Families and first-time pilots want a camera drone that they can fly in a living room or a sheltered garden, watch live on a phone, and put away upright on a narrow shelf. We need a foldable camera quadcopter for them. It holds its height by itself, shows lights at dusk, and survives beginners: bumps against walls, hard landings, a hand leaning on it.

It flies from our present 2.4 GHz handset. Its battery comes out without tools and takes our present USB charging lead (JST PH plug, two poles, 4.2 V, 0.7 A). One control on top must cut the rotors even if the electronics lock up. Owners replace propellers themselves with a small screwdriver and must be able to tell the two hands apart. Use is dry, in calm air.

We are a toy maker with our own lines and toolroom. In house or through regular suppliers we have presswork, machining, casting, plastics, rubber, wire and sheet work, textiles, printing, electronics assembly and catalogue hardware.

| Need | Target or limit |
|---|---|
| Volume | 100,000 a year |
| Ready to fly, guards included | 300 mm long, 350 mm wide at most |
| Folded, standing | 300 long, 140 wide, 170 mm high at most |
| Flying mass | 180 g at most |
| Supply and hover power | 3.7 V, 24 W |
| Hover on one charge | 0.19 h |
| Recharge | within 3 h |
| Camera | 1280 × 720, tilts down at least 35° by finger |
| Hand load on a folding part | 0.25 N m about its fold |
| Hard landing | 20 N upward under one side's rotors |
| Push on the camera | 50 N |
| Wall contact in level flight | guard touches before blade |

# The design

**What the limits ask of the craft**

Hovering for 0.19 h at 24 W takes 4.6 Wh. A 1,500 mAh lithium polymer cell at 3.7 V holds 5.55 Wh, so the flight uses 82% of it. The cell weighs 28 g and measures 62 × 30 × 8 mm. I plan on a flying mass of 152 g, or 1.49 N, which is 0.37 N per rotor in hover.

The load that sizes the fold is the landing. I take 20 N at the rotor shafts, 52 mm out from the fold, which is 1.04 N m per side.

**Big propellers, and a fold that turns them on edge**

At a given thrust, ideal hover power falls as the propeller grows. Propellers of 60 mm driven straight by small motors would need about 128/60 = 2.1 times the power of 128 mm ones, and would halve the flight. Two 128 mm discs in line, with shafts 132 mm apart, fit the 300 mm length with room for guards. About 3.5 mm remains between the tips. Both shafts stand on one frame, so play in the fold cannot close that gap.

The usual fold swings four arms level against the body. With rigid three-bladed propellers, and shafts beside a body at least 34 mm wide, the discs would cover 34 + 128 = 162 mm. The limit is 140 mm, and the owner would have to set each propeller by hand to get under it. Blades that fold would cure this, but would add pivots at every root.

So each side becomes one U-shaped wing with two rotors, hinged along the body and folded down through 87°. The discs then stand on edge, outside. The craft rests on its guards, 121 mm wide and 154 mm high. At 90° the feet of the two wings would meet on the centreline; at 87° they stay about 4 mm apart. Folding narrows the craft from 323 to 121 mm but raises its height, so it saves shelf width and not volume.

The guard's band lies at blade height. A smaller band in the plane of the wing, 29 mm lower, would lead the blades by only 4.5 mm, and beyond about 9° nose down a blade could hit a face or a hand first. So the fork's struts pass about 4 mm under the blade tips and rise outside them. The band keeps 3.5 mm from the tips and leads them by about 10 mm. This adds only about 1 g to the craft. How hard a bump bends the band into the blades is to be tested.

**A fast motor for a slow rotor**

At full thrust each rotor needs about 10.5 mN m at 5,500 rpm. An 8.5 × 20 mm coreless motor runs free at 46,000 rpm on 3.7 V, which gives 0.77 mN m per ampere, or 5.4 mN m at its 7 A stall. Driving this propeller directly, it could not reach full thrust.

One spur stage of 9 and 54 teeth, module 0.4, brings the need down to 10.5/6 = 1.75 mN m at 33,000 rpm, before gear losses. On a full cell (4.2 V, 52,000 rpm free) the motor gives at least 5.4 × (1 − 33/52) = 2.0 mN m there. The margin is thin and goes as the cell empties, so full thrust, estimated at 0.7 N per rotor, belongs to a full cell.

The motor stands beside the rotor shaft, on the hinge side, 12.6 mm away. One nylon carrier holds motor and shaft, so a single moulding sets the gear centres. A rib on its web locates the can, and two more on the springy sleeve press it there. The 2.5 mm steel shaft runs in two sintered bronze bushes whose middles are 19.4 mm apart. Lift draws the shaft's head against the gear's hub, and the hub against a washer under the lower bush, so thrust cannot pull the gear off.

**Wings that lift holds open**

Each wing has two knuckles, each turning on a 2 mm steel pin and a hollow trunnion. A catch with a release button would have to carry flight loads. Instead, lift and landings push the open wing against fixed stops: the canopy's shoulder outside the axis and the lower body under the wing's heel inside it, about 7.5 mm apart. The landing gives 1.04 N m / 7.5 mm / 2 knuckles, about 70 N on each heel. Each shoulder also takes its half of the 20 N, so about 80 N. On a heel's 8 mm² or so, 70 N is 9 MPa. At its root, 7.4 × 2.1 mm, it bends with about 20 MPa, half of what ABS bears.

The detents therefore only keep an open wing from dropping or flapping, and a folded one from spreading under the standing craft. Two acetal leaf springs per wing let go at an estimated 0.16 N m. The folded craft stands on its guards 37 mm outside the folds, so its weight spreads each wing with about 0.03 N m. A wing with its rotors weighs about 48 g, or 0.025 N m about the fold. A hand at 0.25 N m overcomes the detents and folds the wing; pushed the other way it puts 17 N on each heel, or at most 33 N on one if the hand holds a single pod.

**A body built round the battery**

The cell lies low in a closed case that snaps into the belly. The case leaves 0.8 mm for swelling and carries the charging socket, so the pack charges outside the craft. Two tabs, each beside a finger scoop, release it.

The flight board sits above the bay. It carries the controller, the radio, the gyroscope and a barometer for height hold. A foam ring, closed by a tube of the canopy, keeps propeller wash off the barometer.

The camera housing turns on two pivots with rubber friction rings. A 50 N push puts 25 N on each pivot, about 14 MPa at its root (26 MPa under a push at the housing's edge; ABS bears about 40), and passes into two buttressed bulkheads of the lower body.

**Current, wires and the off switch**

Hover takes 24/3.7 = 6.5 A, and the loads added one by one come to 6.7 A. The controller holds each motor to 2.8 A, under the 3 A of its plug. The battery blades carry 15 A, and the cell's protection trips at 20 A. With the controller locked up, a jammed motor could draw its 7 A and overheat without tripping it. Each motor needs a fuse on the flight board that carries 2.8 A and opens even at the stall current of a nearly empty cell, about 7 × 3.0/3.7 = 5.7 A; its type, opening time and voltage loss have to be tested.

The button on top works a latching two-pole switch. One pole opens the main transistor and the other cuts the controller's supply, so no software stands between finger and rotors. The unguarded side of the blades passes about 32 mm from it, so a safe reach for the hand has to be worked out.

Two motor wires and two lamp wires run inside each leg, pass a silicone grommet and enter the body through the trunnion's 2.6 mm bore. There they lie on the fold axis and twist without being pulled.

**Moulded pieces at 100,000 a year**

This volume pays for injection moulds. Shells are ABS with walls of 0.92 to 0.95 mm and 0.75° of draft on most faces. Each wing is an upper shell with lower covers, so the wires are laid in before it is closed. Carriers, pinions and guard bars are nylon; main gears and detents are acetal. Propellers and guard forks are polypropylene, which bends when struck. The rotor shaft is headed from wire with its hexagon and hollow, then ground, so it needs no turning or milling.

Motors, bushes, pins, washers, connectors, the camera, the Wi-Fi board and the 54 screws are bought.

**Assembly and repair**

Each wing is finished first, with motors, wires, gears and guards. Nose, boards and detents go into the lower body. The wings are laid in open, their pins held by cradles, and plugged in. The canopy then traps the hinges, and eight screws close it from below. Propellers and battery come last.

A propeller sits on a hexagon under a push-on cap and comes off with one screw. Rings with one pip or two on blade and leg pair the hands. A worn motor means opening the pod and splicing its leads, because they run on through the hinge.

**Check against the brief**

The model that follows still lacks the changes to motor supply, mass, rotor drive and heels; all four hold up its release.

- Volume: not shown. The processes suit it; mould cavities, cycle times and assembly hours have to be worked out.
- Open size: met, 281 × 323 mm over the guards.
- Folded size: met, 281 × 121 × 154 mm.
- Mass: not shown; 152 g planned, to be weighed. A tally of the pieces comes nearer 174 g, 6 g under the limit of 180 g.
- Supply: met, 3.7 V. Hover power of 24 W: missed by calculation, 24 × 1.22 = 29 W at 174 g; to be tested.
- Hover for 0.19 h: missed by calculation; to be tested. At 174 g, power rises by (174/152)^1.5 = 1.22 and 82% of the cell lasts only about 9 minutes, short of the target. The shells are already as thin as they fill, so trimming alone will hardly save the 174 − 152 = 22 g. Propeller and motor must also lift more per watt; the share of each has to be worked out.
- Recharge: met by calculation. 1.5 Ah / 0.7 A is 2.1 h, about 2.5 h with the final taper. The pack's two-pole JST PH socket takes the present lead, whose polarity is to be checked.
- Camera: met, 1280 × 720 and 40° of tilt.
- Hand load: met at the open stops by calculation; the folded stops and the detents' release torque are to be tested.
- Landing: met at the heels by calculation when both pods of a wing touch together. A landing on one pod could bring a heel to about 40 MPa, where ABS yields, so the heels must become thicker; that landing, and the whole wing, are to be drop tested.
- Camera push: met at the pivots by calculation; the housing and the bulkheads are to be tested.
- Wall contact: met, in level flight and nose down. Straight ahead the guard leads the blades by about 10 mm, at their own height. How hard a bump it takes before the band bends into them is to be tested.
- Handset, phone picture, height hold and dusk lights: not shown. Radio, Wi-Fi board, barometer and four lamps are planned in; the buyer has to supply the handset's protocol, and all need flight tests.

Other weak spots stay open. The bridge between a wing's knuckles is only 3 × 3.5 mm, and folding a wing by one pod twists it with the far detent's torque, about 0.08 N m or 12 MPa; its fatigue has to be worked out. On a slippery shelf, a hand that leans on the folded craft with about 7 N spreads its wings; the guards need rubber edges, or the detents a firmer folded notch. The gears run dry, and the brushed motors wear; what life is wanted has to be asked of the buyer.

design.py (build123d, millimetres) builds the pieces and their assembly, and ends with product, the parts list, where each made piece names the folder of its shop programs. Part 1 of 2:

FILE: design.py
"""Folding camera quadcopter, standing folded on its guards. +x is the nose, -y the craft's right side."""

import math
from functools import cache

from build123d import *


# ---------------------------------------------------------------- axes
HINGE_Y, HINGE_Z = 22.5, 137.47  # fold axes; body pieces have z = 0 at this height
FOLD = 87  # from folded to open
ROTOR_X, ROTOR_OUT = 66, 52  # rotor shafts, along and out from the fold axis
POD_ANGLE = 28  # each pod is turned toward its end of the craft
PROP_R, BLADES = 64, 3
CAMERA_X, CAMERA_Z, CAMERA_TILT = 75.5, -5, 40  # tilt range
BUTTON_X, BUTTON_TRAVEL, BUTTON_LATCH, BUTTON_PLAY = -5, 2, 1.3, 0.35  # it stays down by BUTTON_LATCH while the craft is on

# ---------------------------------------------------------------- mouldings and screws
WALL, WING_WALL, CLEAR_WALL = 0.92, 0.95, 0.92  # body, wings and smoked covers, as thin as they fill
DRAFT = 0.75
SLOPE = math.tan(math.radians(DRAFT))
SMALL_PILOT, SMALL_CLEAR, SMALL_WELL, SMALL_BOSS = 1.1, 1.6, 3.0, 3.2  # for 1.4 mm screws
BODY_PILOT, BODY_CLEAR, BODY_WELL, BODY_BOSS = 1.35, 1.9, 3.5, 3.6  # for 1.7 mm screws

# ---------------------------------------------------------------- body
HALF_WIDTH, NOSE_X, NOSE_HALF, BEAK_X = 26, 81.5, 23.3, 91.5
TAIL_X, TAIL_HALF, TAIL_TIP = -80.5, 18.5, -86.5
POCKET_IN, POCKET_OUT, BELLY_HALF = 26.2, 55.3, 18.7  # the notches that take the knuckles
BELLY_Z, BELLY_REAR, DECK_Z, LAND_Z, LAND_R = -10.5, -71, -5.3, -4.2, 3.4
FLOOR_Z = BELLY_Z + WALL
SHOULDER_Z, BROW_Z, BEAK_RISE, SPINE_STEP = 5.5, 5, 2, 0.45
ROOF = [  # x, crest z, spine edge (y, z), band edge (y, z), shoulder y
    (-92, 12.4, (9, 10.2), (12, 9.2), 17),
    (-56, 14.4, (9.8, 12.1), (13.8, 11.1), 25.4),
    (-20, 15.7, (10.4, 13.9), (14.8, 12.9), 26),
    (18, 16.1, (10.5, 14.6), (15, 13.6), 26),
    (56, 15.5, (10, 14.1), (14.4, 13), 25.6),
    (94, 13.2, (8.8, 12.2), (12.5, 10.9), 21.6),
]
BEAK_FACET = [(BEAK_X, 0, 10.9), (85.8, 13, 10.3), (89.3, 0, 13.6)]
TAIL_FACET = [(-76, 0, 13.3), (-73, 13, 10.2), (TAIL_X, 18, 5.8)]
FAIRING = [(-POCKET_OUT - 0.3, HALF_WIDTH), (-63, HALF_WIDTH), (-76, 19.2)]  # blister over the rear trunnions
PANEL = [(-58, 15.8), (-17, 16.3), (15.5, 16.5), (27.5, 18.7), (15, 22.3), (-49.5, 22.3)]
PANEL_SINK, PANEL_SEAT = 0.3, 1.3
PANEL_GROOVES, PANEL_GROOVE_X, PANEL_GROOVE_PITCH, PANEL_GROOVE_LEAN = 5, -44, 7.5, 50
BUTTON_D, BUTTON_RING, BUTTON_SEAT, BUTTON_TOP, BUTTON_GAP, BUTTON_FLANGE = 9, 12, 13.7, 15.8, 0.3, 11.6
BUTTON_Z = BUTTON_SEAT - BUTTON_PLAY
BODY_SCREW_X, BODY_SCREW_Y = (20, 63), 20.6  # a screw at each end of each knuckle
BODY_SCREWS = [(end * x, side * BODY_SCREW_Y) for x in BODY_SCREW_X for end in (1, -1) for side in (1, -1)]
BOSS_TIE_Y = 19.7  # the ribs from the canopy's bosses to the notches stand well clear of the hinge saddles
WELL_FLOOR, CUP_D, CUP_H = 1.6, 5.6, 2  # the cups locate the canopy's bosses and keep the wires from under them
SHOULDER_RIBS = (34.3, 41, 47.7)
BEZEL_HALF, CAMERA_GAP = 16.5, 0.8
CAMERA_HALF, CAMERA_R, CAMERA_FRONT, CAMERA_BACK, CAMERA_CHIN = 8, 5.6, 7.2, 2.5, 6.5
LENS_D, LENS_RING = 7, 10.4
CAMERA_PIVOT, SENSOR, BULKHEAD_T, BUTTRESS_L = 3, 8.5, 1.2, 9
CHEEK_Y = CAMERA_HALF + CAMERA_GAP

# ---------------------------------------------------------------- fold hinge
KNUCKLE_R, KNUCKLE_BORE, KNUCKLE_PLAY = 3.5, 2, 0.3
KNUCKLE_IN, KNUCKLE_OUT = POCKET_IN + KNUCKLE_PLAY, POCKET_OUT - KNUCKLE_PLAY
PIN_D, PIN_L, PIN_X = 2, 8, 23.5
TRUNNION_D, TRUNNION_BORE, TRUNNION_L, SEAT_PLAY = 4.6, 2.6, 2.4, 0.2  # the wires pass through it
HEEL_L, HEEL_T, HEEL_X = 4.9, 2.1, 33.9  # the open wing stands on this lug behind the axis and under the canopy's shoulder before it
DETENT_X, DETENT_L, DETENT_SPAN, DETENT_Y, DETENT_POST = 48.5, 26.4, 23, 17.5, 2.1
DETENT_W, DETENT_END, DETENT_T = 9, 4, 1.2  # the leaf is widest where it bends most: about 18 N/mm
NOSE_L, NOSE_W, NOSE_TIP, NOTCH, PRELOAD = 6, 2.4, 0.5, 0.6, 0.35  # detent nose and cam

# ---------------------------------------------------------------- wing: x along the hinge, y outward, z up in flight
BRIDGE_IN, BRIDGE_OUT = 6, 9
BRIDGE_ROOT = 9  # the bridge carries the far detent's torque, and runs on solid to the wall of each leg
LEG = [(30, 4), (51, 4), (53, 9), (64.8, 35), (62, 47.5), (55.3, 47), (51.5, 38), (42.3, 21.5), (33.5, 9)]
LEG_EDGE, LEG_CHAMFER, UNDER_Z, UNDER_BREAK = 2.2, 2, -4.3, 8
KNUCKLE_SCREW, KNUCKLE_SEAT = (39, 4.6), -2.8
GROMMET_AT, GROMMET_BORE, GROMMET_D, GROMMET_SEAT, GROMMET_L = -40, 1.6, 3.2, 2.9, 4  # squeezed on the wires in the leg
VENTS, VENT_AT, VENT_PITCH, VENT_L, VENT_W = 3, -26.5, 2.6, 6, 1.2
LAMP, LAMP_CORNER, LAMP_T, LAMP_PADS = (5.2, 8.8), 1.5, 0.8, [(side * 1.2, -2.6) for side in (1, -1)]
LAMP_AT, LAMP_Z = -29.2, KNUCKLE_R - WING_WALL  # under the leg's roof, shining down through the vents
LEG_MARK_AT, LEG_MARK, BLADE_MARK_AT, BLADE_MARK, MARK_H = (45, 17), 5, (12.5, -1.5), 3.6, 0.2

# ---------------------------------------------------------------- pod: origin on the rotor shaft, the motor toward -y
MODULE, PINION_TEETH, GEAR_TEETH, SHIFT, BACKLASH = 0.4, 9, 54, 0.35, 0.1
CENTRES = MODULE * (PINION_TEETH + GEAR_TEETH) / 2
RATIO = GEAR_TEETH / PINION_TEETH
MOTOR_AT = (0, -CENTRES)
DRUM_D, DRUM_TOP, COLLAR_D, COLLAR_TOP = 25.4, 10.5, 13.8, 12.3
DRUM_SLOT_ANGLE, DRUM_SLOT_R = 100, 9
MOTOR_D, MOTOR_L, MOTOR_SHAFT, MOTOR_E, MOTOR_Z, MOTOR_RPM = 8.5, 20, 1, 5, -6, 46000  # 8520 coreless motor
SLEEVE_D, SLEEVE_TOP = 11.2, 18.3
TUBE_D, TUBE_TOP, TUBE_WAIST, CARRIER_FOOT, EAR_Z, EAR_T, EAR_W = 7, 19, 8.5, -3.2, 3.3, 1.2, 4.4
WIRE_SLOT, CAP_WINDOW, CAP_WINDOW_R = 2.2, 3.6, 3.3
WIRE_SLOT_FOOT = 0.2  # below it the sleeve is a closed ring that grips the motor
MOTOR_GRIP, BUSH_GRIP, MOTOR_REST = 0.2, 0.2, 3  # interference of the crush ribs; reach of the ribs under the motor
BUSH_D, BUSH_L, BUSH_FOOT, END_PLAY = 5, 3, CARRIER_FOOT - 0.2, 0.4  # sintered bush
SHIM_BORE, SHIM_D, SHIM_T = 2.7, 6, 0.5  # ISO 7089 washer
POD_SCREWS = [(side * 6.9, 4) for side in (1, -1)]
GEAR_TOP, GEAR_FACE, GEAR_HUB, GEAR_FOOT, GEAR_RIM, SPOKES = -8, 2.2, 5.1, -11, 18.4, 6
GEAR_HUB_TOP = BUSH_FOOT - END_PLAY / 2 - SHIM_T
SEAT_TOP = GEAR_HUB_TOP - 0.8  # the shaft's knurled seat ends inside the hub
PINION_TOP, PINION_FACE = -7.2, 3.8
SHAFT_D, SHAFT_PLAY, SHAFT_SEAT, SHAFT_HEAD, SHAFT_HEAD_T, SHAFT_TOP = 2.5, 0.03, 2.6, 4, 0.8, 28.2
KEY_FLATS, KEY_L = 2.1, 5.5  # the hexagon that drives the propeller
PROP_THREAD, PROP_PITCH, PROP_SCREW_L, CORE_D, CORE_L = 1.4, 0.3, 4, 1.25, 3.5  # the screw forms its own thread in the shaft's hollow
GEAR_COVER_Z, BULGE_D, BULGE_END, BULGE_Z, BULGE_FLOOR, FOOT_D, FOOT_T = -15, 14, 12.4, -20, 1.6, 10, 3
WELLS, WELL_Z, WELL_SPIGOT, WELL_SEAT = [(0, 15), (0, -CENTRES - 9)], -11, UNDER_Z - 1, UNDER_Z - 2.1
FLOOR_WINDOW, FLOOR_WINDOW_AT = (18, 6.4), -2.2  # lightens the pod's floor
COVER_DIMPLE, COVER_SLOT, COVER_SLOTS_AT = 1.4, (3, 1), (6.8, 9)

# ---------------------------------------------------------------- propeller
HUB_D, HUB_TOP, HUB_WAIST, HUB_SKIRT, SPIGOT_D, SPIGOT_H, CAP_H = 9.6, 29.4, 28.2, 21.5, 7.4, 2, 5.8
CAP_BORE, CAP_GRIP, CAP_LAND, NAIL_NOTCH = 7.6, 0.08, 1.2, (3.5, 0.8)  # the cap is pushed on three narrow lands and prised off with a nail
LEADING = 4
BLADE = [(2, LEADING), (PROP_R, LEADING), (PROP_R, -7.5), (14.5, -15.3), (8.5, -7.5), (2, -3)]
BLADE_SECTIONS = [  # radius, trailing edge (y, z), leading edge z, camber, thickness
    (0, (-18.3, 20), 28.9, 1.1, 1.9),
    (24, (-14.5, 22.2), 29, 1.0, 1.0),
    (66, (-7.8, 26), 29.5, 0.5, 0.8),
]
BLADE_EDGE = 0.7  # as thin as polypropylene fills

# ---------------------------------------------------------------- guard
STRUT_ANGLE, STRUT_W, STRUT_Z, STRUT_T, STRUT_ROOT, STRUT_END = 29, 4.5, -2.2, 3, 17.7, 79.5
GUARD_RISE = 29  # lifts the band to the height of the blades
STRUT_RISE = [(21.5, 0), (64, 18.5), (75, GUARD_RISE)]  # out and up: the struts pass under the blades and rise outside them
YOKE_R, TAB_R, TAB_W = 15.6, 20, 4
STRUT_DIMPLE, STRUT_DIMPLE_AT = 1.4, 76.5
BAR = [(41.4, 75.1), (66.4, 25.1)]  # corner and prong tip, on the middle of the band; its heights are those before the rise
BAR_LOW, BAR_HIGH, BAR_T, BAR_CORNER, PRONG_HIGH = -3.4, 0.6, 1.7, 8, -2.2

# ---------------------------------------------------------------- battery and electronics
CELL, SWELL = (62, 30, 8), 0.8  # 803060 pouch cell with its protection board, and its room to swell
CASE_X, CASE_Y, CASE_NOSE, CASE_NOSE_Y, CASE_PLAY = 32.5, 16.9, -39.1, 13.2, 0.2
CASE_TOP = FLOOR_Z + CELL[2] + SWELL
LID_T, LID_CHAMFER, BAY_CHAMFER, BAY_TOP, BAY_WINDOW = 1, 0.7, 0.4, 0.4, (60, 29)
LATCH_W, LATCH_GAP, LATCH_T, LATCH_PLAY, BARB, BARB_W = 21, 1.6, 0.95, 0.1, 0.8, 2.1
TAB_GRIP, TAB_PROUD, LIP, SCOOP = 13, 1.6, 1.2, (12, 14.6, 5)  # a fingertip goes into the scoop and hooks the tab's lip
LATCH_REACH = LATCH_GAP + LATCH_T + LATCH_PLAY
LATCHES = ((CASE_X, 1), (CASE_NOSE, -1))
POWER_X, POWER_BLOCK, POWER_PITCH, BLADE_TAB, BLADE_TIP_Z = -36, (4.2, 10), 5, (2.4, 0.7), -6.5
CHARGE_AT, CHARGE, CHARGE_PITCH, CHARGE_PINS, CHARGE_KEY = (-35.75, 9.05), (4.5, 5.9, 6), 2, 2.4, 1  # JST PH, 2 poles, top entry, for the USB charging lead
BOARD_X, BOARD_HALF, BOARD_T, BOARD_Z, BOARD_CORNER = (-47, 22), 15, 0.8, 3.6, 1.5
BOARD_SCREW_X, BOARD_SCREW_Y, BOARD_HOLE = 11, 7.5, 1.7
BOARD_HOLES = [(x, side * BOARD_SCREW_Y) for x in (POWER_X, BOARD_SCREW_X) for side in (1, -1)]  # two flank the power blades and take the pack's push
BOARD_TOP = BOARD_Z + BOARD_T
SOCKET_Y, SOCKET, SOCKET_PITCH, SOCKET_PINS_BACK = 8, (7.6, 10, 5.6), 2, 6.25  # JST PA, 4 poles, side entry, 3 A; its latch is left out
VIDEO_SOCKET, VIDEO_X = (4.2, 5, 2.9), 21.2  # JST SH, 3 poles, side entry
POWER_HOLE, SOCKET_HOLE, SWITCH_HOLE = 1.5, 0.75, 0.9
SWITCH_W, SWITCH_H, SWITCH_OUT, STEM, STEM_GRIP, SWITCH_ROWS, SWITCH_PITCH = 5.8, 7, 10, 2.8, 0.06, 4.5, 2  # 5.8 mm latching push switch
BAROMETER_AT, FOAM_D, FOAM_BORE, FOAM_T, FOAM_SQUEEZE = (-5, 9.6), 10, 4, 3, 0.8  # a ring round the sensor, closed by a tube in the canopy
WIFI_X, WIFI, WIFI_Z, WIFI_HOLES = 62, (16, 27, 1), -5.5, [(5.5, 11), (-5.5, -11)]
AERIAL_AT = (-21, 0)

SUB, KEEP = Mode.SUBTRACT, Mode.INTERSECT
ON_FLOOR = (Align.CENTER, Align.CENTER, Align.MIN)


# ================================================================ features that the mouldings share
def inset(points, by):
    """A polygon moved inward, with sharp corners."""
    sides = list(zip(points, points[1:] + points[:1]))
    turn = math.copysign(1, sum(a[0] * b[1] - b[0] * a[1] for a, b in sides))
    inward = [Vector(a[1] - b[1], b[0] - a[0]).normalized() * turn for a, b in sides]
    moved = [Vector(p) + (m + n) * (by / (1 + m.dot(n))) for p, m, n in zip(points, inward[-1:] + inward, inward)]
    return [(p.X, p.Y) for p in moved]


def both_sides(half):
    """An outline from its +y half."""
    return half + [(x, -y) for x, y in reversed(half) if y]


def rectangle(x0, x1, y0, y1):
    return [(x0, y0), (x1, y0), (x1, y1), (x0, y1)]


def polar(radius, angle):
    """A point at an angle from +y."""
    return radius * math.sin(math.radians(angle)), radius * math.cos(math.radians(angle))


def stepped(points, *levels):
    """One outline lofted through levels (z, inset), with flat faces."""
    rims = [[(x, y, z) for x, y in inset(points, by)] for z, by in levels]
    sides = [[a[k - 1], a[k], b[k], b[k - 1]] for a, b in zip(rims, rims[1:]) for k in range(len(points))]
    return Solid(Shell([Face(Wire.make_polygon(corners)) for corners in (rims[0], *sides, rims[-1])])).fix()


def drafted(points, z0, z1, slope=SLOPE):
    """An outline at z0, drawn to z1; it narrows on the way, or widens if slope is negative."""
    return stepped(points, (z0, 0), (z1, abs(z1 - z0) * slope))


def peg(at, z0, z1, d, slope=SLOPE):
    """A boss or core pin, d across at z0 and drafted toward z1."""
    plane, high = Plane((*at, z0), z_dir=(0, 0, z1 - z0)), abs(z1 - z0)
    return Solid.make_cone(d / 2, d / 2 - high * slope, high, plane) if slope else Solid.make_cylinder(d / 2, high, plane)


def block(x0, x1, y0, y1, z0, z1):
    return Solid.make_box(abs(x1 - x0), abs(y1 - y0), abs(z1 - z0), Plane((min(x0, x1), min(y0, y1), min(z0, z1))))


def along_x(x0, x1, d, y=0):
    """A pin or seat on a line parallel to x."""
    return Solid.make_cylinder(d / 2, abs(x1 - x0), Plane((min(x0, x1), y, 0), z_dir=(1, 0, 0)))


def along_y(profile, wide):
    """An outline in (x, z), drawn out evenly to both sides."""
    return Solid.extrude(Face(Wire.make_polygon([(x, -wide / 2, z) for x, z in profile])), (0, wide, 0))


def centred(at, long, wide):
    return rectangle(at[0] - long / 2, at[0] + long / 2, at[1] - wide / 2, at[1] + wide / 2)


def hand_mark(d, pips):
    """A ring round one pip (propeller A) or two (B)."""
    with BuildSketch() as mark:
        Circle(d / 2)
        Circle(0.39 * d, mode=SUB)
        with GridLocations(0.32 * d, 1, pips, 1):
            Circle(0.11 * d)
    return mark.sketch


def left_and_right(*shapes):
    return [copy for s in shapes for copy in (s, s.mirror(Plane.XZ))]


def four_corners(*shapes):
    return left_and_right(*shapes, *(s.mirror(Plane.YZ) for s in shapes))


def rounded(solid, level, radius):
    """The solid with its top (-1) or bottom (0) edges filleted."""
    return solid.fillet(radius, solid.edges().group_by(Axis.Z)[level])


def pod_place(end):
    """Where a pod lies in its wing; end is 1 or -1 along the hinge."""
    return Location((end * ROTOR_X, ROTOR_OUT, 0), (0, 0, -end * POD_ANGLE))


# ================================================================ body
CANOPY_PLAN = both_sides([(BEAK_X, 0), (NOSE_X, NOSE_HALF), (POCKET_OUT + 2, HALF_WIDTH), (-POCKET_OUT, HALF_WIDTH), (TAIL_X, TAIL_HALF), (TAIL_TIP, 0)])
NOSE_DECK = both_sides([(NOSE_X, NOSE_HALF), (POCKET_OUT + 2, HALF_WIDTH), (POCKET_OUT, HALF_WIDTH)])
TAIL_DECK = both_sides([(-POCKET_OUT, HALF_WIDTH), (TAIL_X, TAIL_HALF), (TAIL_TIP, 0)])
CASE_PLAN = both_sides([(CASE_X, CASE_Y), (-CASE_X, CASE_Y), (-CASE_X, CASE_NOSE_Y), (CASE_NOSE, CASE_NOSE_Y)])


@cache
def roof(depth):
    """The arched, creased top of the canopy, or a surface at some depth under it."""
    sections = []
    for x, crest, (spine_y, spine_z), (band_y, band_z), shoulder_y in ROOF:
        eaves = (band_y + (shoulder_y - band_y) * (band_z + 5) / (band_z - SHOULDER_Z), -5)
        blend = 0.15 * bool(depth)  # inside, the spine's step is a ramp
        half = [(spine_y * (1 - blend), spine_z + (crest - spine_z) * blend), (spine_y + 0.3, spine_z - SPINE_STEP), (band_y, band_z), eaves]
        points = inset([(0, crest), *half, *((-y, z) for y, z in reversed(half))], depth)
        sections.append(Wire.make_polygon([(x, y, z) for y, z in points]))
    return Solid.make_loft(sections)


def fairing(depth, up):
    """The blisters behind the rear knuckles: their upper (1) or lower (-1) half."""
    return stepped(both_sides(FAIRING), (-up * bool(depth), depth), (up * (2.6 - depth / 2), depth + 0.1), (up * (4.9 - depth), depth + 2))


@cache
def canopy_skin(depth):
    """The canopy's outer body, or the room at some depth inside it."""
    def faceted(plan, under):
        with BuildPart() as part:
            add(plan)
            add(roof(depth), mode=KEEP)
            for a, b, c in (map(Vector, facet) for facet in (BEAK_FACET, TAIL_FACET)):
                normal = (b - a).cross(c - a)
                for side in (1, -1):
                    up = Vector(normal.X, side * normal.Y, normal.Z) * math.copysign(1, normal.Z)
                    split(bisect_by=Plane(a, z_dir=up).offset(-under), keep=Keep.BOTTOM)
        return part.part

    plan = drafted(inset(CANOPY_PLAN, depth), -bool(depth), 20)
    with BuildPart() as skin:
        add([faceted(plan, depth), fairing(depth, 1)])
        if not depth:  # the spine's step runs on down the beak and the tail
            spine = drafted(both_sides([(x, y - 0.3) for x, _, (y, _), *_ in (ROOF[-1], ROOF[0])]), 0, 20)
            add(faceted(plan & spine, -SPINE_STEP))
    return skin.part


def panel_recess(margin, depth):
    """What lies over the left side panel's seat, down to a depth under the roof."""
    return drafted(inset(PANEL, -margin), 2, 20, -SLOPE) - roof(depth)


def under_beak():
    """The room under the overhang, and the opening behind it that the bezel fills."""
    reach = 2 * (BEAK_X - NOSE_X)
    side = [(NOSE_X, -2), (NOSE_X, BROW_Z), (NOSE_X + reach, BROW_Z + 2 * BEAK_RISE), (NOSE_X + reach, -2)]
    opening = drafted(rectangle(NOSE_X - 2, NOSE_X + 1, WALL - NOSE_HALF, NOSE_HALF - WALL), -1, BROW_Z - 1)
    return [along_y(side, 60), opening]


def knuckle_notches():
    """Their upper edges are the shoulders that the open wings bear on."""
    return four_corners(drafted(rectangle(POCKET_IN, POCKET_OUT, BELLY_HALF + 0.5, 30), -1, KNUCKLE_R))


def hinge_seats():
    """Half seats for pins and trunnions, and the windows of the detents; both shells have them."""
    return four_corners(
        along_x(PIN_X - 0.1, KNUCKLE_IN, PIN_D + SEAT_PLAY, HINGE_Y),
        along_x(KNUCKLE_OUT, KNUCKLE_OUT + TRUNNION_L + 0.4, TRUNNION_D + SEAT_PLAY, HINGE_Y),
        block(DETENT_X - NOSE_L / 2 - 0.2, DETENT_X + NOSE_L / 2 + 0.2, DETENT_Y - 0.5, BELLY_HALF + 0.3, -NOSE_W / 2 - 0.1, NOSE_W / 2 + 0.1))


def heel_slots():
    """In the lower body their floors are the stops for the wings' heels; in the canopy they let the heels swing up."""
    swing = math.hypot(HEEL_L, HEEL_T) + KNUCKLE_PLAY
    return four_corners(block(POCKET_IN, HEEL_X + KNUCKLE_PLAY, HINGE_Y - swing, BELLY_HALF + 0.6, -HEEL_T, math.sqrt(swing ** 2 - (HINGE_Y - BELLY_HALF) ** 2)))


def saddles(z):
    """Ribs from the seam to a height, which lengthen the seats of pins and trunnions."""
    spans = ((PIN_X, POCKET_IN - 0.5, PIN_D / 2 - 0.1), (POCKET_OUT + 0.5, KNUCKLE_OUT + TRUNNION_L, TRUNNION_D / 4))
    return four_corners(*[drafted(rectangle(x0, x1, HINGE_Y - half, HINGE_Y + half), 0, z, -SLOPE) for x0, x1, half in spans])


def make_canopy():
    with BuildPart() as ribs:
        skirt_y = BELLY_HALF - WALL
        add(four_corners(
            drafted(rectangle(POCKET_IN - WALL, POCKET_OUT + WALL, skirt_y, BELLY_HALF), 0, 16, -SLOPE),
            drafted(rectangle(POCKET_IN - WALL, POCKET_IN, skirt_y, HALF_WIDTH), 0, 16, -SLOPE),
            drafted(rectangle(POCKET_OUT, POCKET_OUT + WALL, skirt_y, HALF_WIDTH), 0, 16, -SLOPE)))
        for x in SHOULDER_RIBS:  # they clear the turning knuckle and bear on the open wing
            add(four_corners(*[drafted(rectangle(x, x + WALL, y, HALF_WIDTH), z, 16, -SLOPE) for y, z in ((skirt_y, KNUCKLE_R + KNUCKLE_PLAY), (HINGE_Y + 1.2, KNUCKLE_R))]))
        add(saddles(16))
        add(drafted(rectangle(NOSE_X - WALL - 0.1, NOSE_X - 0.1, -HALF_WIDTH, HALF_WIDTH), BROW_Z, 16, -SLOPE))  # holds the bezel down
        for x, z in ((NOSE_X - WALL - 0.3, BROW_Z - 1), (NOSE_X - 0.5, BROW_Z)):  # two ribs back the bezel's top edge
            add(left_and_right(drafted(rectangle(NOSE_X - 4, x, BEZEL_HALF - 4, BEZEL_HALF - 4 + WALL), z, 16, -SLOPE)))
        add([peg(at, 0, 18, BODY_BOSS, -SLOPE) for at in BODY_SCREWS])
        for x, wall_x, z in zip(BODY_SCREW_X, (POCKET_IN - 0.5, POCKET_OUT + 0.5), (CUP_H + 0.2, KNUCKLE_R)):  # each boss is tied to its notch's end and to the side wall
            add(four_corners(drafted(centred(((x + wall_x) / 2, BOSS_TIE_Y), abs(x - wall_x), WALL), z, 16, -SLOPE),
                             drafted(rectangle(x - WALL / 2, x + WALL / 2, BODY_SCREW_Y, HALF_WIDTH), CUP_H + 0.2, 16, -SLOPE)))
        tube = BAROMETER_AT, BOARD_TOP + FOAM_T - FOAM_SQUEEZE, 18
        add(peg(*tube, FOAM_BORE + 1 + 2 * WALL, -SLOPE) - peg(*tube, FOAM_BORE + 1))
        add(peg((BUTTON_X, 0), BUTTON_SEAT, 18, BUTTON_RING + 2 * WALL))
        add(canopy_skin(WALL / 2), mode=KEEP)
    with BuildPart() as room:
        add(canopy_skin(WALL))
        add(left_and_right(panel_recess(WALL, PANEL_SEAT + WALL)), mode=SUB)
    with BuildPart() as canopy:
        add(canopy_skin(0))
        add(room.part, mode=SUB)
        add(ribs.part)
        add([*under_beak(), *knuckle_notches(), *hinge_seats(), *heel_slots(), bay(WALL + 0.2)], mode=SUB)
        add(left_and_right(panel_recess(0, PANEL_SEAT)), mode=SUB)
        add([peg(at, 0, 18, BODY_PILOT + 0.03) & room.part for at in BODY_SCREWS], mode=SUB)
        add(peg((BUTTON_X, 0), BUTTON_SEAT + WALL, 18, BUTTON_RING, -0.2), mode=SUB)
        with Locations(Plane((BUTTON_X, 0, BUTTON_SEAT), z_dir=(0, 0, -1))):
            CounterSinkHole(BUTTON_D / 2 + BUTTON_GAP, BUTTON_D / 2 + BUTTON_GAP + 0.45, 3, 90)
    return canopy.part


def make_left_panel():
    with BuildPart() as grooves:
        with Locations(*[Location((PANEL_GROOVE_X + k * PANEL_GROOVE_PITCH, 19, 10), (0, 0, -PANEL_GROOVE_LEAN)) for k in range(PANEL_GROOVES)]):
            Box(0.6, 16, 16)
        add(roof(PANEL_SINK + 0.12), mode=SUB)
    with BuildPart() as panel:
        add(drafted(inset(PANEL, 0.05), 2, 20, 0))
        add(roof(PANEL_SINK), mode=KEEP)
        add(roof(PANEL_SEAT - 0.03), mode=SUB)
        add(grooves.part, mode=SUB)
    return panel.part


def make_right_panel():
    with BuildPart() as panel:
        add(make_left_panel().mirror(Plane.XZ))
    return panel.part


def make_power_button():
    """Origin on its flange, which keeps it in the canopy. Four ribs grip the switch's stem, and the flange passes down round the switch."""
    top, seat, clear = (z - BUTTON_Z for z in (BUTTON_TOP, BOARD_TOP + SWITCH_OUT, BOARD_TOP + SWITCH_H + BUTTON_TRAVEL + 0.05))
    r, rim = BUTTON_D / 2, BUTTON_FLANGE / 2
    with BuildPart() as button:
        with BuildSketch(Plane.XZ):
            with BuildLine():
                Polyline((r - 0.05, top - 0.4), (r, 0.8), (r + 0.8, 0), (rim, 0), (rim, -WALL), (r - WALL, -WALL), (r - WALL - 0.05, top - 1.3), (0, top - WALL), (0, top))
                TangentArc((0, top), (r - 0.05, top - 0.4), tangent=(1, 0))
            make_face()
        revolve()
        with BuildSketch(Plane.XY.offset(clear)):
            Rectangle(BUTTON_D - 1, WALL)
            Rectangle(WALL, BUTTON_D - 1)
        extrude(amount=top - 0.7 - clear)
        add([drafted(centred((0, 0), size, size), z, -2, 0) for size, z in ((SWITCH_W + 0.3, clear), (STEM - STEM_GRIP, seat))], mode=SUB)
    return button.part


@cache
def lower_skin(depth):
    """The lower body's outer shape, or the room at some depth inside it."""
    def tub(plan, bottom, edge):
        top, knee = bool(depth), bottom + edge + depth / 2
        return stepped(plan, (top, depth - top * SLOPE), (knee, depth - knee * SLOPE), (bottom + depth, depth + edge - depth / 2))

    with BuildPart() as skin:
        land = drafted(inset(rectangle(-POCKET_IN, POCKET_IN, -HALF_WIDTH, HALF_WIDTH), depth), bool(depth), LAND_Z + depth)
        add(land.fillet(LAND_R - depth, land.edges().group_by(Axis.Z)[0].filter_by(Axis.X)))
        add(tub(rectangle(BELLY_REAR, NOSE_X, -BELLY_HALF, BELLY_HALF), BELLY_Z, 1.2))
        add([tub(NOSE_DECK, DECK_Z, 0.6), tub(TAIL_DECK, DECK_Z, 1.2)])
        add(fairing(depth, -1))
    return skin.part


def bay(grown):
    """The battery bay, open to the belly; grown by a wall it is the box that the bay makes inside the body."""
    return drafted(inset(CASE_PLAN, -CASE_PLAY - grown), BAY_TOP + grown, FLOOR_Z - 0.5 if grown == WALL else BELLY_Z - 1, -SLOPE)


def bay_mouth():
    """The chamfer that leads the pack in."""
    at_belly = CASE_PLAY + (BAY_TOP - BELLY_Z) * SLOPE
    return stepped(CASE_PLAN, (BELLY_Z + BAY_CHAMFER + 0.1, 0.1 - at_belly), (BELLY_Z - 0.1, -at_belly - BAY_CHAMFER - 0.1))


def latch_slots():
    return [drafted(rectangle(*sorted((x - way, x + way * LATCH_REACH)), -LATCH_W / 2 - 0.3, LATCH_W / 2 + 0.3), FLOOR_Z, z, s)
            for x, way in LATCHES for z, s in ((BAY_TOP, SLOPE), (BELLY_Z - 1, 0))]


def scoops(grown=0):
    """Hollows in the belly for a fingertip behind each tab; grown by a wall they are their humps inside the body."""
    long, wide, deep = SCOOP
    start, top = LATCH_REACH - 0.5 * (grown < WALL), BELLY_Z + deep + grown
    side = [(start, top), (LATCH_REACH + long - deep + 0.4 * grown, top), (LATCH_REACH + long + 1 + 1.4 * grown, BELLY_Z - 1), (start, BELLY_Z - 1)]
    width = drafted(centred((0, 0), 200, wide + 2 * grown), BELLY_Z - 1, 0)
    return [along_y([(x + way * dx, z) for dx, z in side], 30) & width for x, way in LATCHES]


def body_wells(grown=0):
    return [peg(at, grown - WELL_FLOOR, DECK_Z - 0.5, BODY_WELL + 2 * grown, -SLOPE) for at in BODY_SCREWS]


def nose_opening():
    return drafted(rectangle(NOSE_X - 3, NOSE_X + 1, -BEZEL_HALF - 0.1, BEZEL_HALF + 0.1), FLOOR_Z, 1, -SLOPE)


def make_lower_body():
    back, end = DETENT_Y - DETENT_T - DETENT_END / 2 * SLOPE, DETENT_L / 2
    with BuildPart() as fittings:
        add(drafted(rectangle(-CASE_X - 1, CASE_X + 1, -BELLY_HALF + 0.9, BELLY_HALF - 0.9), 0, FLOOR_Z - 0.5, -SLOPE))
        add([bay(WALL), *scoops(WALL), *saddles(DECK_Z)])
        add([peg(at, CUP_H, DECK_Z, CUP_D, -SLOPE) for at in BODY_SCREWS])
        add([peg(at, BOARD_Z, BAY_TOP + 0.5, SMALL_BOSS, -SLOPE) for at in BOARD_HOLES])
        add([drafted(centred((x, 0), WALL, 2 * CASE_Y), BOARD_Z - 0.1, BAY_TOP + 0.5, -SLOPE) for x in (BUTTON_X, BOARD_SCREW_X)])  # back the board under the switch and the front screws
        add([peg((WIFI_X + x, y), WIFI_Z, BELLY_Z, SMALL_BOSS, -SLOPE) for x, y in WIFI_HOLES])
        for way, root, tied_to in ((1, DETENT_X + end + 0.2 + WALL, BODY_SCREW_Y - 1), (-1, CASE_X + 0.7, BELLY_HALF - 0.6)):  # each end of a detent has a ledge and a post, tied to the walls
            tip, bearing = DETENT_X + way * (end + 0.2), DETENT_X + way * DETENT_SPAN / 2
            far = tip + way * WALL
            post = [(bearing, back), (tip, back), (tip, DETENT_Y), (far, DETENT_Y), (far, back - DETENT_POST), (bearing, back - DETENT_POST)]
            tie, ledge = rectangle(*sorted((tip, root)), back - DETENT_POST, tied_to), rectangle(*sorted((tip - way, tip + way * 0.5)), back - 0.5, BELLY_HALF - 0.6)
            add(four_corners(*[drafted(plan, z, BELLY_Z, -SLOPE) for plan, z in ((post, DETENT_END / 2), (tie, 0), (ledge, -DETENT_END / 2))]))
        front = CAMERA_X - CAMERA_PIVOT / 2 - 0.1  # a buttressed bulkhead behind each of the camera's pivots and the bezel's cheeks
        rear, inner, wifi_edge = front - BULKHEAD_T, CHEEK_Y + 0.1, WIFI_X + WIFI[0] / 2 + 0.3
        for x0, x1, y, z in ((rear, front, BELLY_HALF, CAMERA_Z + 2), (wifi_edge, rear + 0.5, inner + BULKHEAD_T, CAMERA_Z + 2), (rear - BUTTRESS_L, rear, inner + BULKHEAD_T, WIFI_Z - 0.2)):
            add(left_and_right(drafted(rectangle(x0, x1, inner, y), z, BELLY_Z, -SLOPE)))
        add(left_and_right(drafted(rectangle(-8, 8, HALF_WIDTH - 2.1, HALF_WIDTH - 1.1), 1.5, -1, 0)))  # lips that locate the canopy
        cradle = PIN_D / 2 + SEAT_PLAY / 2 + WALL  # cradles keep the pins, and so the wings, in place until the canopy is on
        add(four_corners(drafted(rectangle(PIN_X - 0.2 - WALL, POCKET_IN - WALL - 0.15, HINGE_Y - cradle, HINGE_Y + cradle), CUP_H, 0, 0),
                         drafted(rectangle(PIN_X - 0.2 - WALL, POCKET_IN - 0.5, HINGE_Y - cradle, HINGE_Y + cradle), 0, LAND_Z, -SLOPE)))
        add(left_and_right(block(-8, 8, HALF_WIDTH - 2.1, HALF_WIDTH - 0.5, 0, LAND_Z)))
        add(lower_skin(WALL / 2) + block(-90, 90, -30, 30, 0, 10), mode=KEEP)
    with BuildPart() as body:
        add(lower_skin(0))
        add(lower_skin(WALL), mode=SUB)
        add(fittings.part)
        add([bay(0), bay_mouth(), *latch_slots(), *scoops(), *body_wells(), nose_opening(), *hinge_seats(), *heel_slots()], mode=SUB)
        mouth = centred(((PIN_X + POCKET_IN - 0.1) / 2, HINGE_Y), POCKET_IN - PIN_X + 0.1, PIN_D + SEAT_PLAY)
        add(four_corners(stepped(mouth, (0, 0), (CUP_H - 0.4, 0), (CUP_H, -0.3))), mode=SUB)
        add([cut for at in BODY_SCREWS for cut in (peg(at, 0, CUP_H, BODY_BOSS + 0.15, -SLOPE), peg(at, CUP_H, CUP_H - 0.4, BODY_BOSS + 0.8, 1))], mode=SUB)
        chin_stop = CAMERA_X - CAMERA_CHIN * math.sin(math.radians(CAMERA_TILT))
        add(block(chin_stop, NOSE_X + 1, -CHEEK_Y, CHEEK_Y, BELLY_Z - 1, FLOOR_Z + 0.5), mode=SUB)
        with BuildSketch(Plane.XY.offset(BAY_TOP)):  # windows in the bay's roof: air for the pack, and the way for the power blades
            edges = (-BAY_WINDOW[0] / 2, BUTTON_X - 1.5, BUTTON_X + 1.5, BOARD_SCREW_X - 1.8, BOARD_SCREW_X + 1.8, BAY_WINDOW[0] / 2)
            for x0, x1 in zip(edges[::2], edges[1::2]):
                with Locations(((x0 + x1) / 2, 0)):
                    RectangleRounded(x1 - x0, BAY_WINDOW[1], 2)
            with Locations((POWER_X, 0)):
                Rectangle(POWER_BLOCK[0] + 0.4, POWER_BLOCK[1] + 0.4)
        extrude(amount=WALL, mode=SUB)
        add([peg(at, 0, -WELL_FLOOR, BODY_CLEAR, 0) for at in BODY_SCREWS], mode=SUB)
        add([peg(at, BOARD_Z, BAY_TOP, SMALL_PILOT, 0) for at in BOARD_HOLES], mode=SUB)
        add([peg((WIFI_X + x, y), WIFI_Z, FLOOR_Z, SMALL_PILOT, 0) for x, y in WIFI_HOLES], mode=SUB)
    return body.part


FACING_FORWARD = Plane((0, 0, 0), x_dir=(0, 1, 0), z_dir=(1, 0, 0)).location  # nose pieces: x across, y up, z forward


def make_nose_bezel():
    """Origin on the camera's tilt axis."""
    face, floor, split_y, brow = NOSE_X - CAMERA_X - 0.1, FLOOR_Z - CAMERA_Z, -CAMERA_Z, BROW_Z - CAMERA_Z
    wide = NOSE_HALF - WALL - 0.25
    with BuildPart() as bezel:
        with BuildSketch(Plane.XY.offset(face)):
            Polygon((0, floor), (BEZEL_HALF, floor), (BEZEL_HALF, split_y), (wide, split_y), (wide, brow - 1.7), (wide - 2, brow), (0, brow), align=None)
            mirror(about=Plane.YZ)
        extrude(amount=-WALL - 0.1)
        for side in (1, -1):
            add(block(side * (BEZEL_HALF - 1), side * (BEZEL_HALF + 2), 1.4, split_y + 2, face - WALL - 0.05, face - 2 * WALL - 0.2))  # flange behind the front wall
            add(drafted(rectangle(*sorted((side * CHEEK_Y, side * (CHEEK_Y + 1.1))), floor + 0.1, CAMERA_R), -CAMERA_PIVOT / 2, face - 0.5, -SLOPE))
            upper = [(side * x, y) for x, y in rectangle(CHEEK_Y + 0.4, BEZEL_HALF - 0.3, 0.9, 7)]
            lower = [(side * x, y) for x, y in ((CHEEK_Y + 0.4, 0.3), (BEZEL_HALF - 0.3, 0.3), (BEZEL_HALF - 0.3, -2), (BEZEL_HALF - 2.5, floor + 0.3), (CHEEK_Y + 0.4, floor + 0.3))]
            add([drafted(upper, face, face + 0.4, 0.5), drafted(lower, face, face + 0.7, 0.5)])
        add(block(-CHEEK_Y + 0.07, CHEEK_Y - 0.07, floor - 1, CAMERA_R, -3, face + 2), mode=SUB)
        with BuildSketch(Plane.YZ):  # slots for the camera's pivots, open to the rear
            with Locations((0, -2)):
                SlotCenterToCenter(4, CAMERA_PIVOT + SEAT_PLAY, rotation=90)
        extrude(amount=CHEEK_Y + 2, both=True, mode=SUB)
    return bezel.part


def camera_room(grown=0):
    return drafted(inset(rectangle(-CAMERA_HALF, CAMERA_HALF, -CAMERA_R, CAMERA_R), 1.1 - grown), -CAMERA_BACK - 1, CAMERA_FRONT - 1.2 + grown)


def make_camera_housing():
    """Origin on its tilt axis."""
    with BuildPart() as housing:
        section = rectangle(-CAMERA_HALF, CAMERA_HALF, -CAMERA_R, CAMERA_R)
        add(stepped(section, (-CAMERA_BACK, 0.1), (0, 0), (CAMERA_FRONT - 1, 0.06), (CAMERA_FRONT, 0.9)))
        add(drafted(rectangle(-3, 3, -CAMERA_CHIN, -CAMERA_R + 0.9), 0, CAMERA_FRONT + 0.8))  # chin for a fingernail; its heel is the tilt stop
        with BuildSketch(Plane.XY.offset(CAMERA_FRONT - 0.5)):
            Circle(LENS_RING / 2)
        extrude(amount=1.1, taper=15)
        add(along_x(-CHEEK_Y - 1.3, CHEEK_Y + 1.3, CAMERA_PIVOT))
        add(camera_room(), mode=SUB)
        with Locations((0, 0, CAMERA_FRONT + 0.6)):
            CounterSinkHole(LENS_D / 2 + 0.05, LENS_D / 2 + 0.5, 3, 120)
    return housing.part


def make_battery_case():
    with BuildPart() as case:
        add(drafted(CASE_PLAN, CASE_TOP, BELLY_Z))
        add(drafted(inset(CASE_PLAN, WALL), CASE_TOP, FLOOR_Z), mode=SUB)
        nest_top, nest_front = CASE_TOP - 2.5, CHARGE_AT[0] + CHARGE[0] / 2 + 0.1 + WALL  # a nest for the two sockets, which the lid holds down
        add(drafted(rectangle(CASE_NOSE + 0.6, nest_front, -POWER_BLOCK[1] / 2 - 0.1 - WALL, CASE_NOSE_Y - 0.6), nest_top, FLOOR_Z - 0.3, -SLOPE))
        for (x, y), long, wide, seat in (((POWER_X, 0), POWER_BLOCK[0] - 0.2, POWER_BLOCK[1], FLOOR_Z), (CHARGE_AT, *CHARGE[:2], CASE_TOP - CHARGE[2])):
            add(drafted(centred((x, y), long + 0.05, wide + 0.05), seat, nest_top, -SLOPE), mode=SUB)
            add(drafted(rectangle(x - long / 2 + 0.1, nest_front + 0.3, y - wide / 2 + WALL, y + wide / 2 - WALL), FLOOR_Z, nest_top, -SLOPE), mode=SUB)  # way for the leads
        tip, foot = LATCH_GAP + LATCH_T, BELLY_Z - TAB_PROUD
        leaf = [(-0.5, CASE_TOP), (tip - 0.8, CASE_TOP), (tip - 0.12, CASE_TOP - 0.7), (tip, FLOOR_Z), (tip, BELLY_Z), (LATCH_GAP, BELLY_Z), (LATCH_GAP - 0.15, CASE_TOP - LATCH_T), (-0.5, CASE_TOP - LATCH_T)]
        barb = [(tip - 0.1, FLOOR_Z + 2.8), (tip + BARB, FLOOR_Z + 0.4), (tip + BARB, FLOOR_Z), (tip - 0.1, FLOOR_Z)]
        tab = [(LATCH_GAP, BELLY_Z), (tip, BELLY_Z), (tip, foot + LATCH_T), (tip + LIP, foot + LATCH_T), (tip + LIP, foot + 0.3), (tip + LIP - 0.3, foot), (LATCH_GAP, foot)]
        for x, way in LATCHES:  # pinch both tabs and pull by their lips to take the pack out
            leaves, barbs, middle, grip = (along_y([(x + way * dx, z) for dx, z in side], wide) for side, wide in ((leaf, LATCH_W), (barb, LATCH_W), (barb, LATCH_W - 2 * BARB_W), (tab, TAB_GRIP)))
            add((leaves + (barbs - middle) + grip) & drafted(centred((x, 0), 18, LATCH_W), CASE_TOP, foot - 1))
    return case.part


def make_battery_lid():
    """Welded on the case's rim; two tongues locate it."""
    top = CASE_TOP + LID_T
    with BuildPart() as lid:
        add(stepped(CASE_PLAN, (CASE_TOP, 0), (top - LID_CHAMFER, 0), (top, LID_CHAMFER)))
        inner = CASE_Y - WALL - 0.05
        add(left_and_right(stepped(rectangle(WALL + 0.05 - CASE_X, CASE_X - WALL - 0.05, inner - WALL, inner), (CASE_TOP, 0), (CASE_TOP - 0.4, 0), (CASE_TOP - 0.6, 0.2))))
        windows = [*[(centred(at, BLADE_TAB[0] + 0.5, BLADE_TAB[1] + 0.4), 0.5) for at in POWER_PINS], (centred(CHARGE_AT, CHARGE[0] - 0.8, CHARGE[1] - 0.8), 0.15)]
        windows.append((centred((CHARGE_AT[0] + 1, CHARGE_AT[1]), CHARGE[0] - 1, CHARGE_KEY + 1), 0.15))  # lets the charging plug's key into its keyway
        add([stepped(window, (CASE_TOP, 0), (top - funnel, 0), (top, -funnel)) for window, funnel in windows], mode=SUB)
    return lid.part


def make_detent_spring():
    """A leaf on two posts, its nose (+z) in the knuckle's cam. The nose is drawn by its preload into the notch."""
    high = HINGE_Y - KNUCKLE_R + NOTCH - DETENT_Y + PRELOAD
    quarter = [(DETENT_L / 2, DETENT_END / 2), (DETENT_SPAN / 2 - 1, DETENT_END / 2), (NOSE_L / 2, DETENT_W / 2)]
    with BuildPart() as spring:
        with BuildSketch() as leaf:
            Polygon(*both_sides(quarter + [(-x, y) for x, y in reversed(quarter)]), align=None)
            fillet(leaf.vertices(), 0.5)
        extrude(amount=-DETENT_T)
        with BuildSketch(Plane.YZ) as nose:
            Polygon((-NOSE_W / 2, 0), (NOSE_W / 2, 0), (NOSE_W / 2, high - NOSE_W / 2), (0, high), (-NOSE_W / 2, high - NOSE_W / 2), align=None)
            fillet(nose.vertices().sort_by(Axis.Y)[-1], NOSE_TIP)
        extrude(amount=NOSE_L / 2, both=True)
    return spring.part


# ================================================================ wing
def knuckle(depth, up):
    """The upper (1) or lower (-1) half of a knuckle, or the room in it."""
    r = KNUCKLE_R + (KNUCKLE_BORE - KNUCKLE_R) * depth / WING_WALL
    back, past = (KNUCKLE_R if up > 0 else -UNDER_Z) - depth, -up * bool(depth) * 0.5
    plan = [(KNUCKLE_IN, -5), (KNUCKLE_OUT, -5), (KNUCKLE_OUT, BRIDGE_IN + 0.5), (KNUCKLE_OUT - 2.5, BRIDGE_OUT), (KNUCKLE_IN, BRIDGE_OUT)]
    with BuildPart() as half:
        with BuildSketch(Plane.YZ):
            with BuildLine():
                CenterArc((0, 0), r, 180, -90 * up)
                Polyline((0, up * r), (UNDER_BREAK, up * back), (BRIDGE_OUT + 1, up * back), (BRIDGE_OUT + 1, past), (-r, past), *[(-r, 0)] * bool(depth))
            make_face()
        extrude(amount=KNUCKLE_OUT + 1)
        add(drafted(inset(plan, depth), past, up * 6), mode=KEEP)
    return half.part


@cache
def wing_skin(depth):
    """Knuckle, leg and pod of one end of the wing shell, or the room at some depth inside them."""
    past = -bool(depth)
    with BuildPart() as skin:
        add(knuckle(depth, 1))
        add(stepped(LEG, (past, depth), (LEG_EDGE - depth / 2, depth + 0.05), (KNUCKLE_R - depth, depth / 2 + LEG_CHAMFER)))
        with Locations(pod_place(1)):
            add(rounded(peg((0, 0), past, DRUM_TOP - depth, DRUM_D - 2 * depth, 0.03), -1, 1.4 - depth))
            add(peg(MOTOR_AT, past, COLLAR_TOP - depth, COLLAR_D - 2 * depth))
    return skin.part


def cam_notches():
    """Two grooves in the knuckle: the detent finds one with the wing open, the other with it folded."""
    root = NOTCH - KNUCKLE_R
    groove = Solid.extrude(Face(Wire.make_polygon([(DETENT_X - NOSE_L / 2 - 0.5, y, z) for y, z in ((root, 0), (root - 1, 1), (root - 1, -1))])), (NOSE_L + 1, 0, 0))
    return [groove.rotate(Axis.X, angle) for angle in (0, FOLD)]


def knuckle_fittings(up):
    """The half trunnion, the block that grips the pin and, below, the heel; and the bores through them."""
    half = block(0, 70, -5, 5, 0, up * 5)
    grip, r = (KNUCKLE_IN + 0.5, PIN_X + PIN_L + WING_WALL if up > 0 else HEEL_X), KNUCKLE_R - 0.5
    solids = [along_x(KNUCKLE_OUT - 0.5, KNUCKLE_OUT + TRUNNION_L, TRUNNION_D) & half, along_x(*grip, 2 * r - 0.2) & half, block(*grip, 0, r, 0, up * r)]
    if up < 0:
        solids.append(block(KNUCKLE_IN, HEEL_X, -HEEL_L, -KNUCKLE_BORE, -HEEL_T, 0))
    bores = [along_x(KNUCKLE_OUT - 2, KNUCKLE_OUT + 3, TRUNNION_BORE), along_x(PIN_X, PIN_X + PIN_L, PIN_D), *cam_notches()]
    return solids, bores


def grommet_rib(reach):
    """A rib across the leg from the seam to a height, with half of the grommet's seat."""
    rib = drafted(rectangle(-3.5, 3.5, GROMMET_AT - WING_WALL / 2, GROMMET_AT + WING_WALL / 2), 0, reach, -SLOPE)
    return pod_place(1) * (rib - Solid.make_cylinder(GROMMET_SEAT / 2, 4, Plane((0, GROMMET_AT - 2, 0), z_dir=(0, 1, 0))))

def make_wing_shell():
    solids, bores = knuckle_fittings(1)
    with BuildPart() as shell:
        add(wing_skin(0))
        add(drafted(rectangle(-1, KNUCKLE_IN + 0.5, BRIDGE_IN, BRIDGE_OUT), 0, KNUCKLE_R))
        add(wing_skin(WING_WALL), mode=SUB)
        add([*solids, grommet_rib(KNUCKLE_R - 0.5)])
        add(drafted(rectangle(KNUCKLE_IN + 0.5, KNUCKLE_IN + BRIDGE_ROOT, BRIDGE_IN, BRIDGE_OUT - 0.5), 0, KNUCKLE_R - 0.5, -SLOPE))
        add(peg(KNUCKLE_SCREW, KNUCKLE_SEAT + WING_WALL, KNUCKLE_R - 0.5, SMALL_BOSS, -SLOPE))
        add([*bores, peg(KNUCKLE_SCREW, KNUCKLE_SEAT, KNUCKLE_R - 0.9, SMALL_PILOT, 0)], mode=SUB)
        with Locations(pod_place(1)):
            add([peg(at, EAR_Z + EAR_T, DRUM_TOP - 0.5, SMALL_BOSS, -SLOPE) for at in POD_SCREWS])
            add([drafted(centred((side * (LAMP[0] + WING_WALL + 0.2) / 2, LAMP_AT), WING_WALL, LAMP[1] / 2), LAMP_Z - LAMP_T, LAMP_Z + 0.3, -SLOPE) for side in (1, -1)])  # locate the lamp board
            add([peg(at, EAR_Z, DRUM_TOP - WING_WALL, SMALL_PILOT, 0) for at in POD_SCREWS], mode=SUB)
            add([peg((0, 0), EAR_Z, COLLAR_TOP + 1, TUBE_D + 0.1, 0), peg(MOTOR_AT, DRUM_TOP, COLLAR_TOP + 1, SLEEVE_D + 0.1, 0)], mode=SUB)
        with BuildSketch(Plane(pod_place(1)).offset(DRUM_TOP)):
            with PolarLocations(DRUM_SLOT_R, 2, 90 - DRUM_SLOT_ANGLE, 4 * DRUM_SLOT_ANGLE):
                SlotOverall(3.4, 1.3)
        extrude(amount=-WING_WALL - 0.2, mode=SUB)
        split(bisect_by=Plane.YZ)
        mirror(about=Plane.YZ)
        for end, pips in ((-1, 1), (1, 2)):
            extrude(Pos(end * LEG_MARK_AT[0], LEG_MARK_AT[1], KNUCKLE_R) * hand_mark(LEG_MARK, pips), MARK_H)
    return shell.part


@cache
def cover_skin(depth):
    """The leg cover's outer shape, or the room at some depth inside it."""
    past, bottom = bool(depth), UNDER_Z + depth
    with BuildPart() as leg:
        add(stepped(LEG, (past, depth), (bottom + 0.8, depth + 0.07), (bottom, depth + 0.8)))
        add(block(0, 70, -5, UNDER_BREAK, -9, 9), mode=SUB)
    with BuildPart() as skin:
        add([knuckle(depth, -1), leg.part])
        with Locations(pod_place(1)):
            add([peg((0, 0), past, bottom, DRUM_D - 2 * depth), peg(MOTOR_AT, past, bottom, COLLAR_D - 2 * depth)])
    return skin.part


def cover_wells(grown=0):
    """Screw wells in the leg cover's underside."""
    pod = [pod_place(1) * peg(at, EAR_Z - WING_WALL + grown, UNDER_Z - 1, SMALL_WELL + 2 * grown, -SLOPE) for at in POD_SCREWS]
    return [*pod, peg(KNUCKLE_SCREW, KNUCKLE_SEAT + grown, UNDER_Z - 1, SMALL_WELL + 2 * grown, -SLOPE)]


def make_leg_cover_a():
    solids, bores = knuckle_fittings(-1)
    with BuildPart() as cover:
        add(cover_skin(0))
        with BuildSketch(Plane(pod_place(1)).offset(UNDER_Z)):  # shelf for the guard
            with PolarLocations(STRUT_ROOT - 3, 2, 90 - STRUT_ANGLE, 4 * STRUT_ANGLE):
                SlotCenterToCenter(6, STRUT_W)
            Polygon((0, 8), polar(YOKE_R, STRUT_ANGLE), (2, STRUT_ROOT), (-2, STRUT_ROOT), polar(YOKE_R, -STRUT_ANGLE), align=None)
        extrude(amount=STRUT_Z - UNDER_Z)
        add(cover_skin(WING_WALL), mode=SUB)
        add([*solids, grommet_rib(UNDER_Z + 0.5)])
        add([well & (cover_skin(WING_WALL / 2) + block(0, 90, 0, 90, 0, 9)) for well in cover_wells(WING_WALL)])
        with BuildSketch(Plane(pod_place(1)).offset(UNDER_Z)):  # spigot for the gear cover
            Circle(DRUM_D / 2 - CLEAR_WALL - 0.15)
            Circle(DRUM_D / 2 - CLEAR_WALL - 0.15 - WING_WALL, mode=SUB)
            with Locations((0, 5)):
                Rectangle(DRUM_D, 22, mode=KEEP)
        extrude(amount=-0.8)
        add([*bores, *cover_wells(), peg(KNUCKLE_SCREW, 0, UNDER_Z, SMALL_CLEAR, 0)], mode=SUB)
        with Locations(pod_place(1)):
            add([peg(WELLS[1], STRUT_Z, UNDER_Z + 0.5, SMALL_BOSS, -SLOPE), *(peg(at, UNDER_Z, WELL_SPIGOT + 0.05, SMALL_BOSS) for at in WELLS)])
            add([peg(at, 0, WELL_SPIGOT, SMALL_PILOT, 0) for at in WELLS], mode=SUB)
            add([peg(at, EAR_Z + 1, 0, SMALL_CLEAR, 0) for at in POD_SCREWS], mode=SUB)
            add([peg(polar(STRUT_ROOT, a), STRUT_Z + 1, UNDER_Z - 1, SMALL_CLEAR, 0) for a in (STRUT_ANGLE, -STRUT_ANGLE)], mode=SUB)
        with BuildSketch(Plane(pod_place(1)).offset(UNDER_Z)):
            Circle(SHIM_D / 2 + 1)
            with Locations((0, FLOOR_WINDOW_AT)):
                SlotOverall(*FLOOR_WINDOW)
            with Locations(MOTOR_AT):
                Circle(MOTOR_D / 2 + 0.3)
            with Locations(*[(0, VENT_AT - k * VENT_PITCH) for k in range(VENTS)]):
                SlotOverall(VENT_L, VENT_W)
        extrude(amount=WING_WALL + 0.1, mode=SUB)
    return cover.part


def make_leg_cover_b():
    with BuildPart() as cover:
        add(make_leg_cover_a().mirror(Plane.YZ))
    return cover.part


# ================================================================ pod
def cap_windows():
    """Openings round the top of the motor sleeve; the inboard one runs down the sleeve for the wires, and leaves its foot a closed ring."""
    rear = MOTOR_Z + MOTOR_L
    sides = [block(side * CAP_WINDOW_R, side * 8, -CAP_WINDOW / 2, CAP_WINDOW / 2, rear + 0.4, SLEEVE_TOP + 1) for side in (1, -1)]
    front = block(-WIRE_SLOT / 2, WIRE_SLOT / 2, SLEEVE_D / 2 - 1.1, 7, rear + 1.5, SLEEVE_TOP + 1)
    slot = stepped(rectangle(-WIRE_SLOT / 2, WIRE_SLOT / 2, -8, -3.2), (WIRE_SLOT_FOOT, 0), (SLEEVE_TOP + 1, -0.25))
    return [Pos(MOTOR_AT) * window for window in (*sides, front, slot)]


def make_motor_carrier():
    rear = MOTOR_Z + MOTOR_L
    with BuildPart() as carrier:
        add([rounded(peg(MOTOR_AT, EAR_Z, SLEEVE_TOP, SLEEVE_D), -1, 0.6), peg(MOTOR_AT, EAR_Z, CARRIER_FOOT, SLEEVE_D)])
        add([peg((0, 0), EAR_Z, z, TUBE_D) for z in (TUBE_TOP, CARRIER_FOOT)])
        add([drafted(rectangle(-0.6, 0.6, -CENTRES, 0), EAR_Z, z) for z in (DRUM_TOP - WALL - 0.3, CARRIER_FOOT)])
        with BuildSketch(Plane.XY.offset(EAR_Z)):
            for x, y in POD_SCREWS:
                SlotCenterPoint((x / 2, y / 2), (x, y), EAR_W)
            Polygon((-3, 0), (-3.6, -CENTRES), (3.6, -CENTRES), (3, 0), align=None)
            with Locations(*POD_SCREWS):
                Circle(SMALL_CLEAR / 2, mode=SUB)
        extrude(amount=EAR_T)
        add([peg(MOTOR_AT, CARRIER_FOOT, rear, MOTOR_D + 0.5), peg(MOTOR_AT, rear, SLEEVE_TOP - WALL, MOTOR_D - 0.9)], mode=SUB)
        with BuildSketch(Plane.XY.offset(rear)):  # the rib on the web sets the gears' centres; the sleeve springs the motor's can against it by the other two
            with Locations((0, MOTOR_GRIP / 2 - CENTRES)):
                with PolarLocations((MOTOR_D - MOTOR_GRIP) / 2 + 0.5, 3, 90):
                    Circle(0.5)
        extrude(amount=CARRIER_FOOT - rear)
        add([*cap_windows(), peg(MOTOR_AT, CARRIER_FOOT, CARRIER_FOOT + 0.8, MOTOR_D + 0.45, 0.55)], mode=SUB)
        for end, shoulder, way in ((CARRIER_FOOT, BUSH_FOOT + BUSH_L, 1), (TUBE_TOP, TUBE_TOP - BUSH_L, -1)):  # bush seats, with crush ribs and a lead-in
            with BuildSketch(Plane.XY.offset(end)):
                Circle(BUSH_D / 2 + 0.05)
                with PolarLocations((BUSH_D - BUSH_GRIP) / 2 + 0.5, 6):
                    Circle(0.5, mode=SUB)
            extrude(amount=shoulder - end, mode=SUB)
            add([peg((0, 0), end, end + way * 0.5, BUSH_D + 0.3, 0.6), peg((0, 0), end, TUBE_WAIST, BUSH_D - 0.5)], mode=SUB)
    return carrier.part


@cache
def gear_cover_skin(depth):
    """The smoked cover's outer shape, or the room at some depth inside it."""
    top = UNDER_Z + bool(depth)
    with BuildPart() as skin:
        add(rounded(peg((0, 0), top, GEAR_COVER_Z + depth, DRUM_D - 2 * depth, 0.02), 0, 2.2 - depth))
        add(peg(MOTOR_AT, top, BULGE_Z + BULGE_FLOOR * depth / CLEAR_WALL, BULGE_D - 2 * depth, (BULGE_D - BULGE_END) / 2 / (UNDER_Z - BULGE_Z)))
    return skin.part
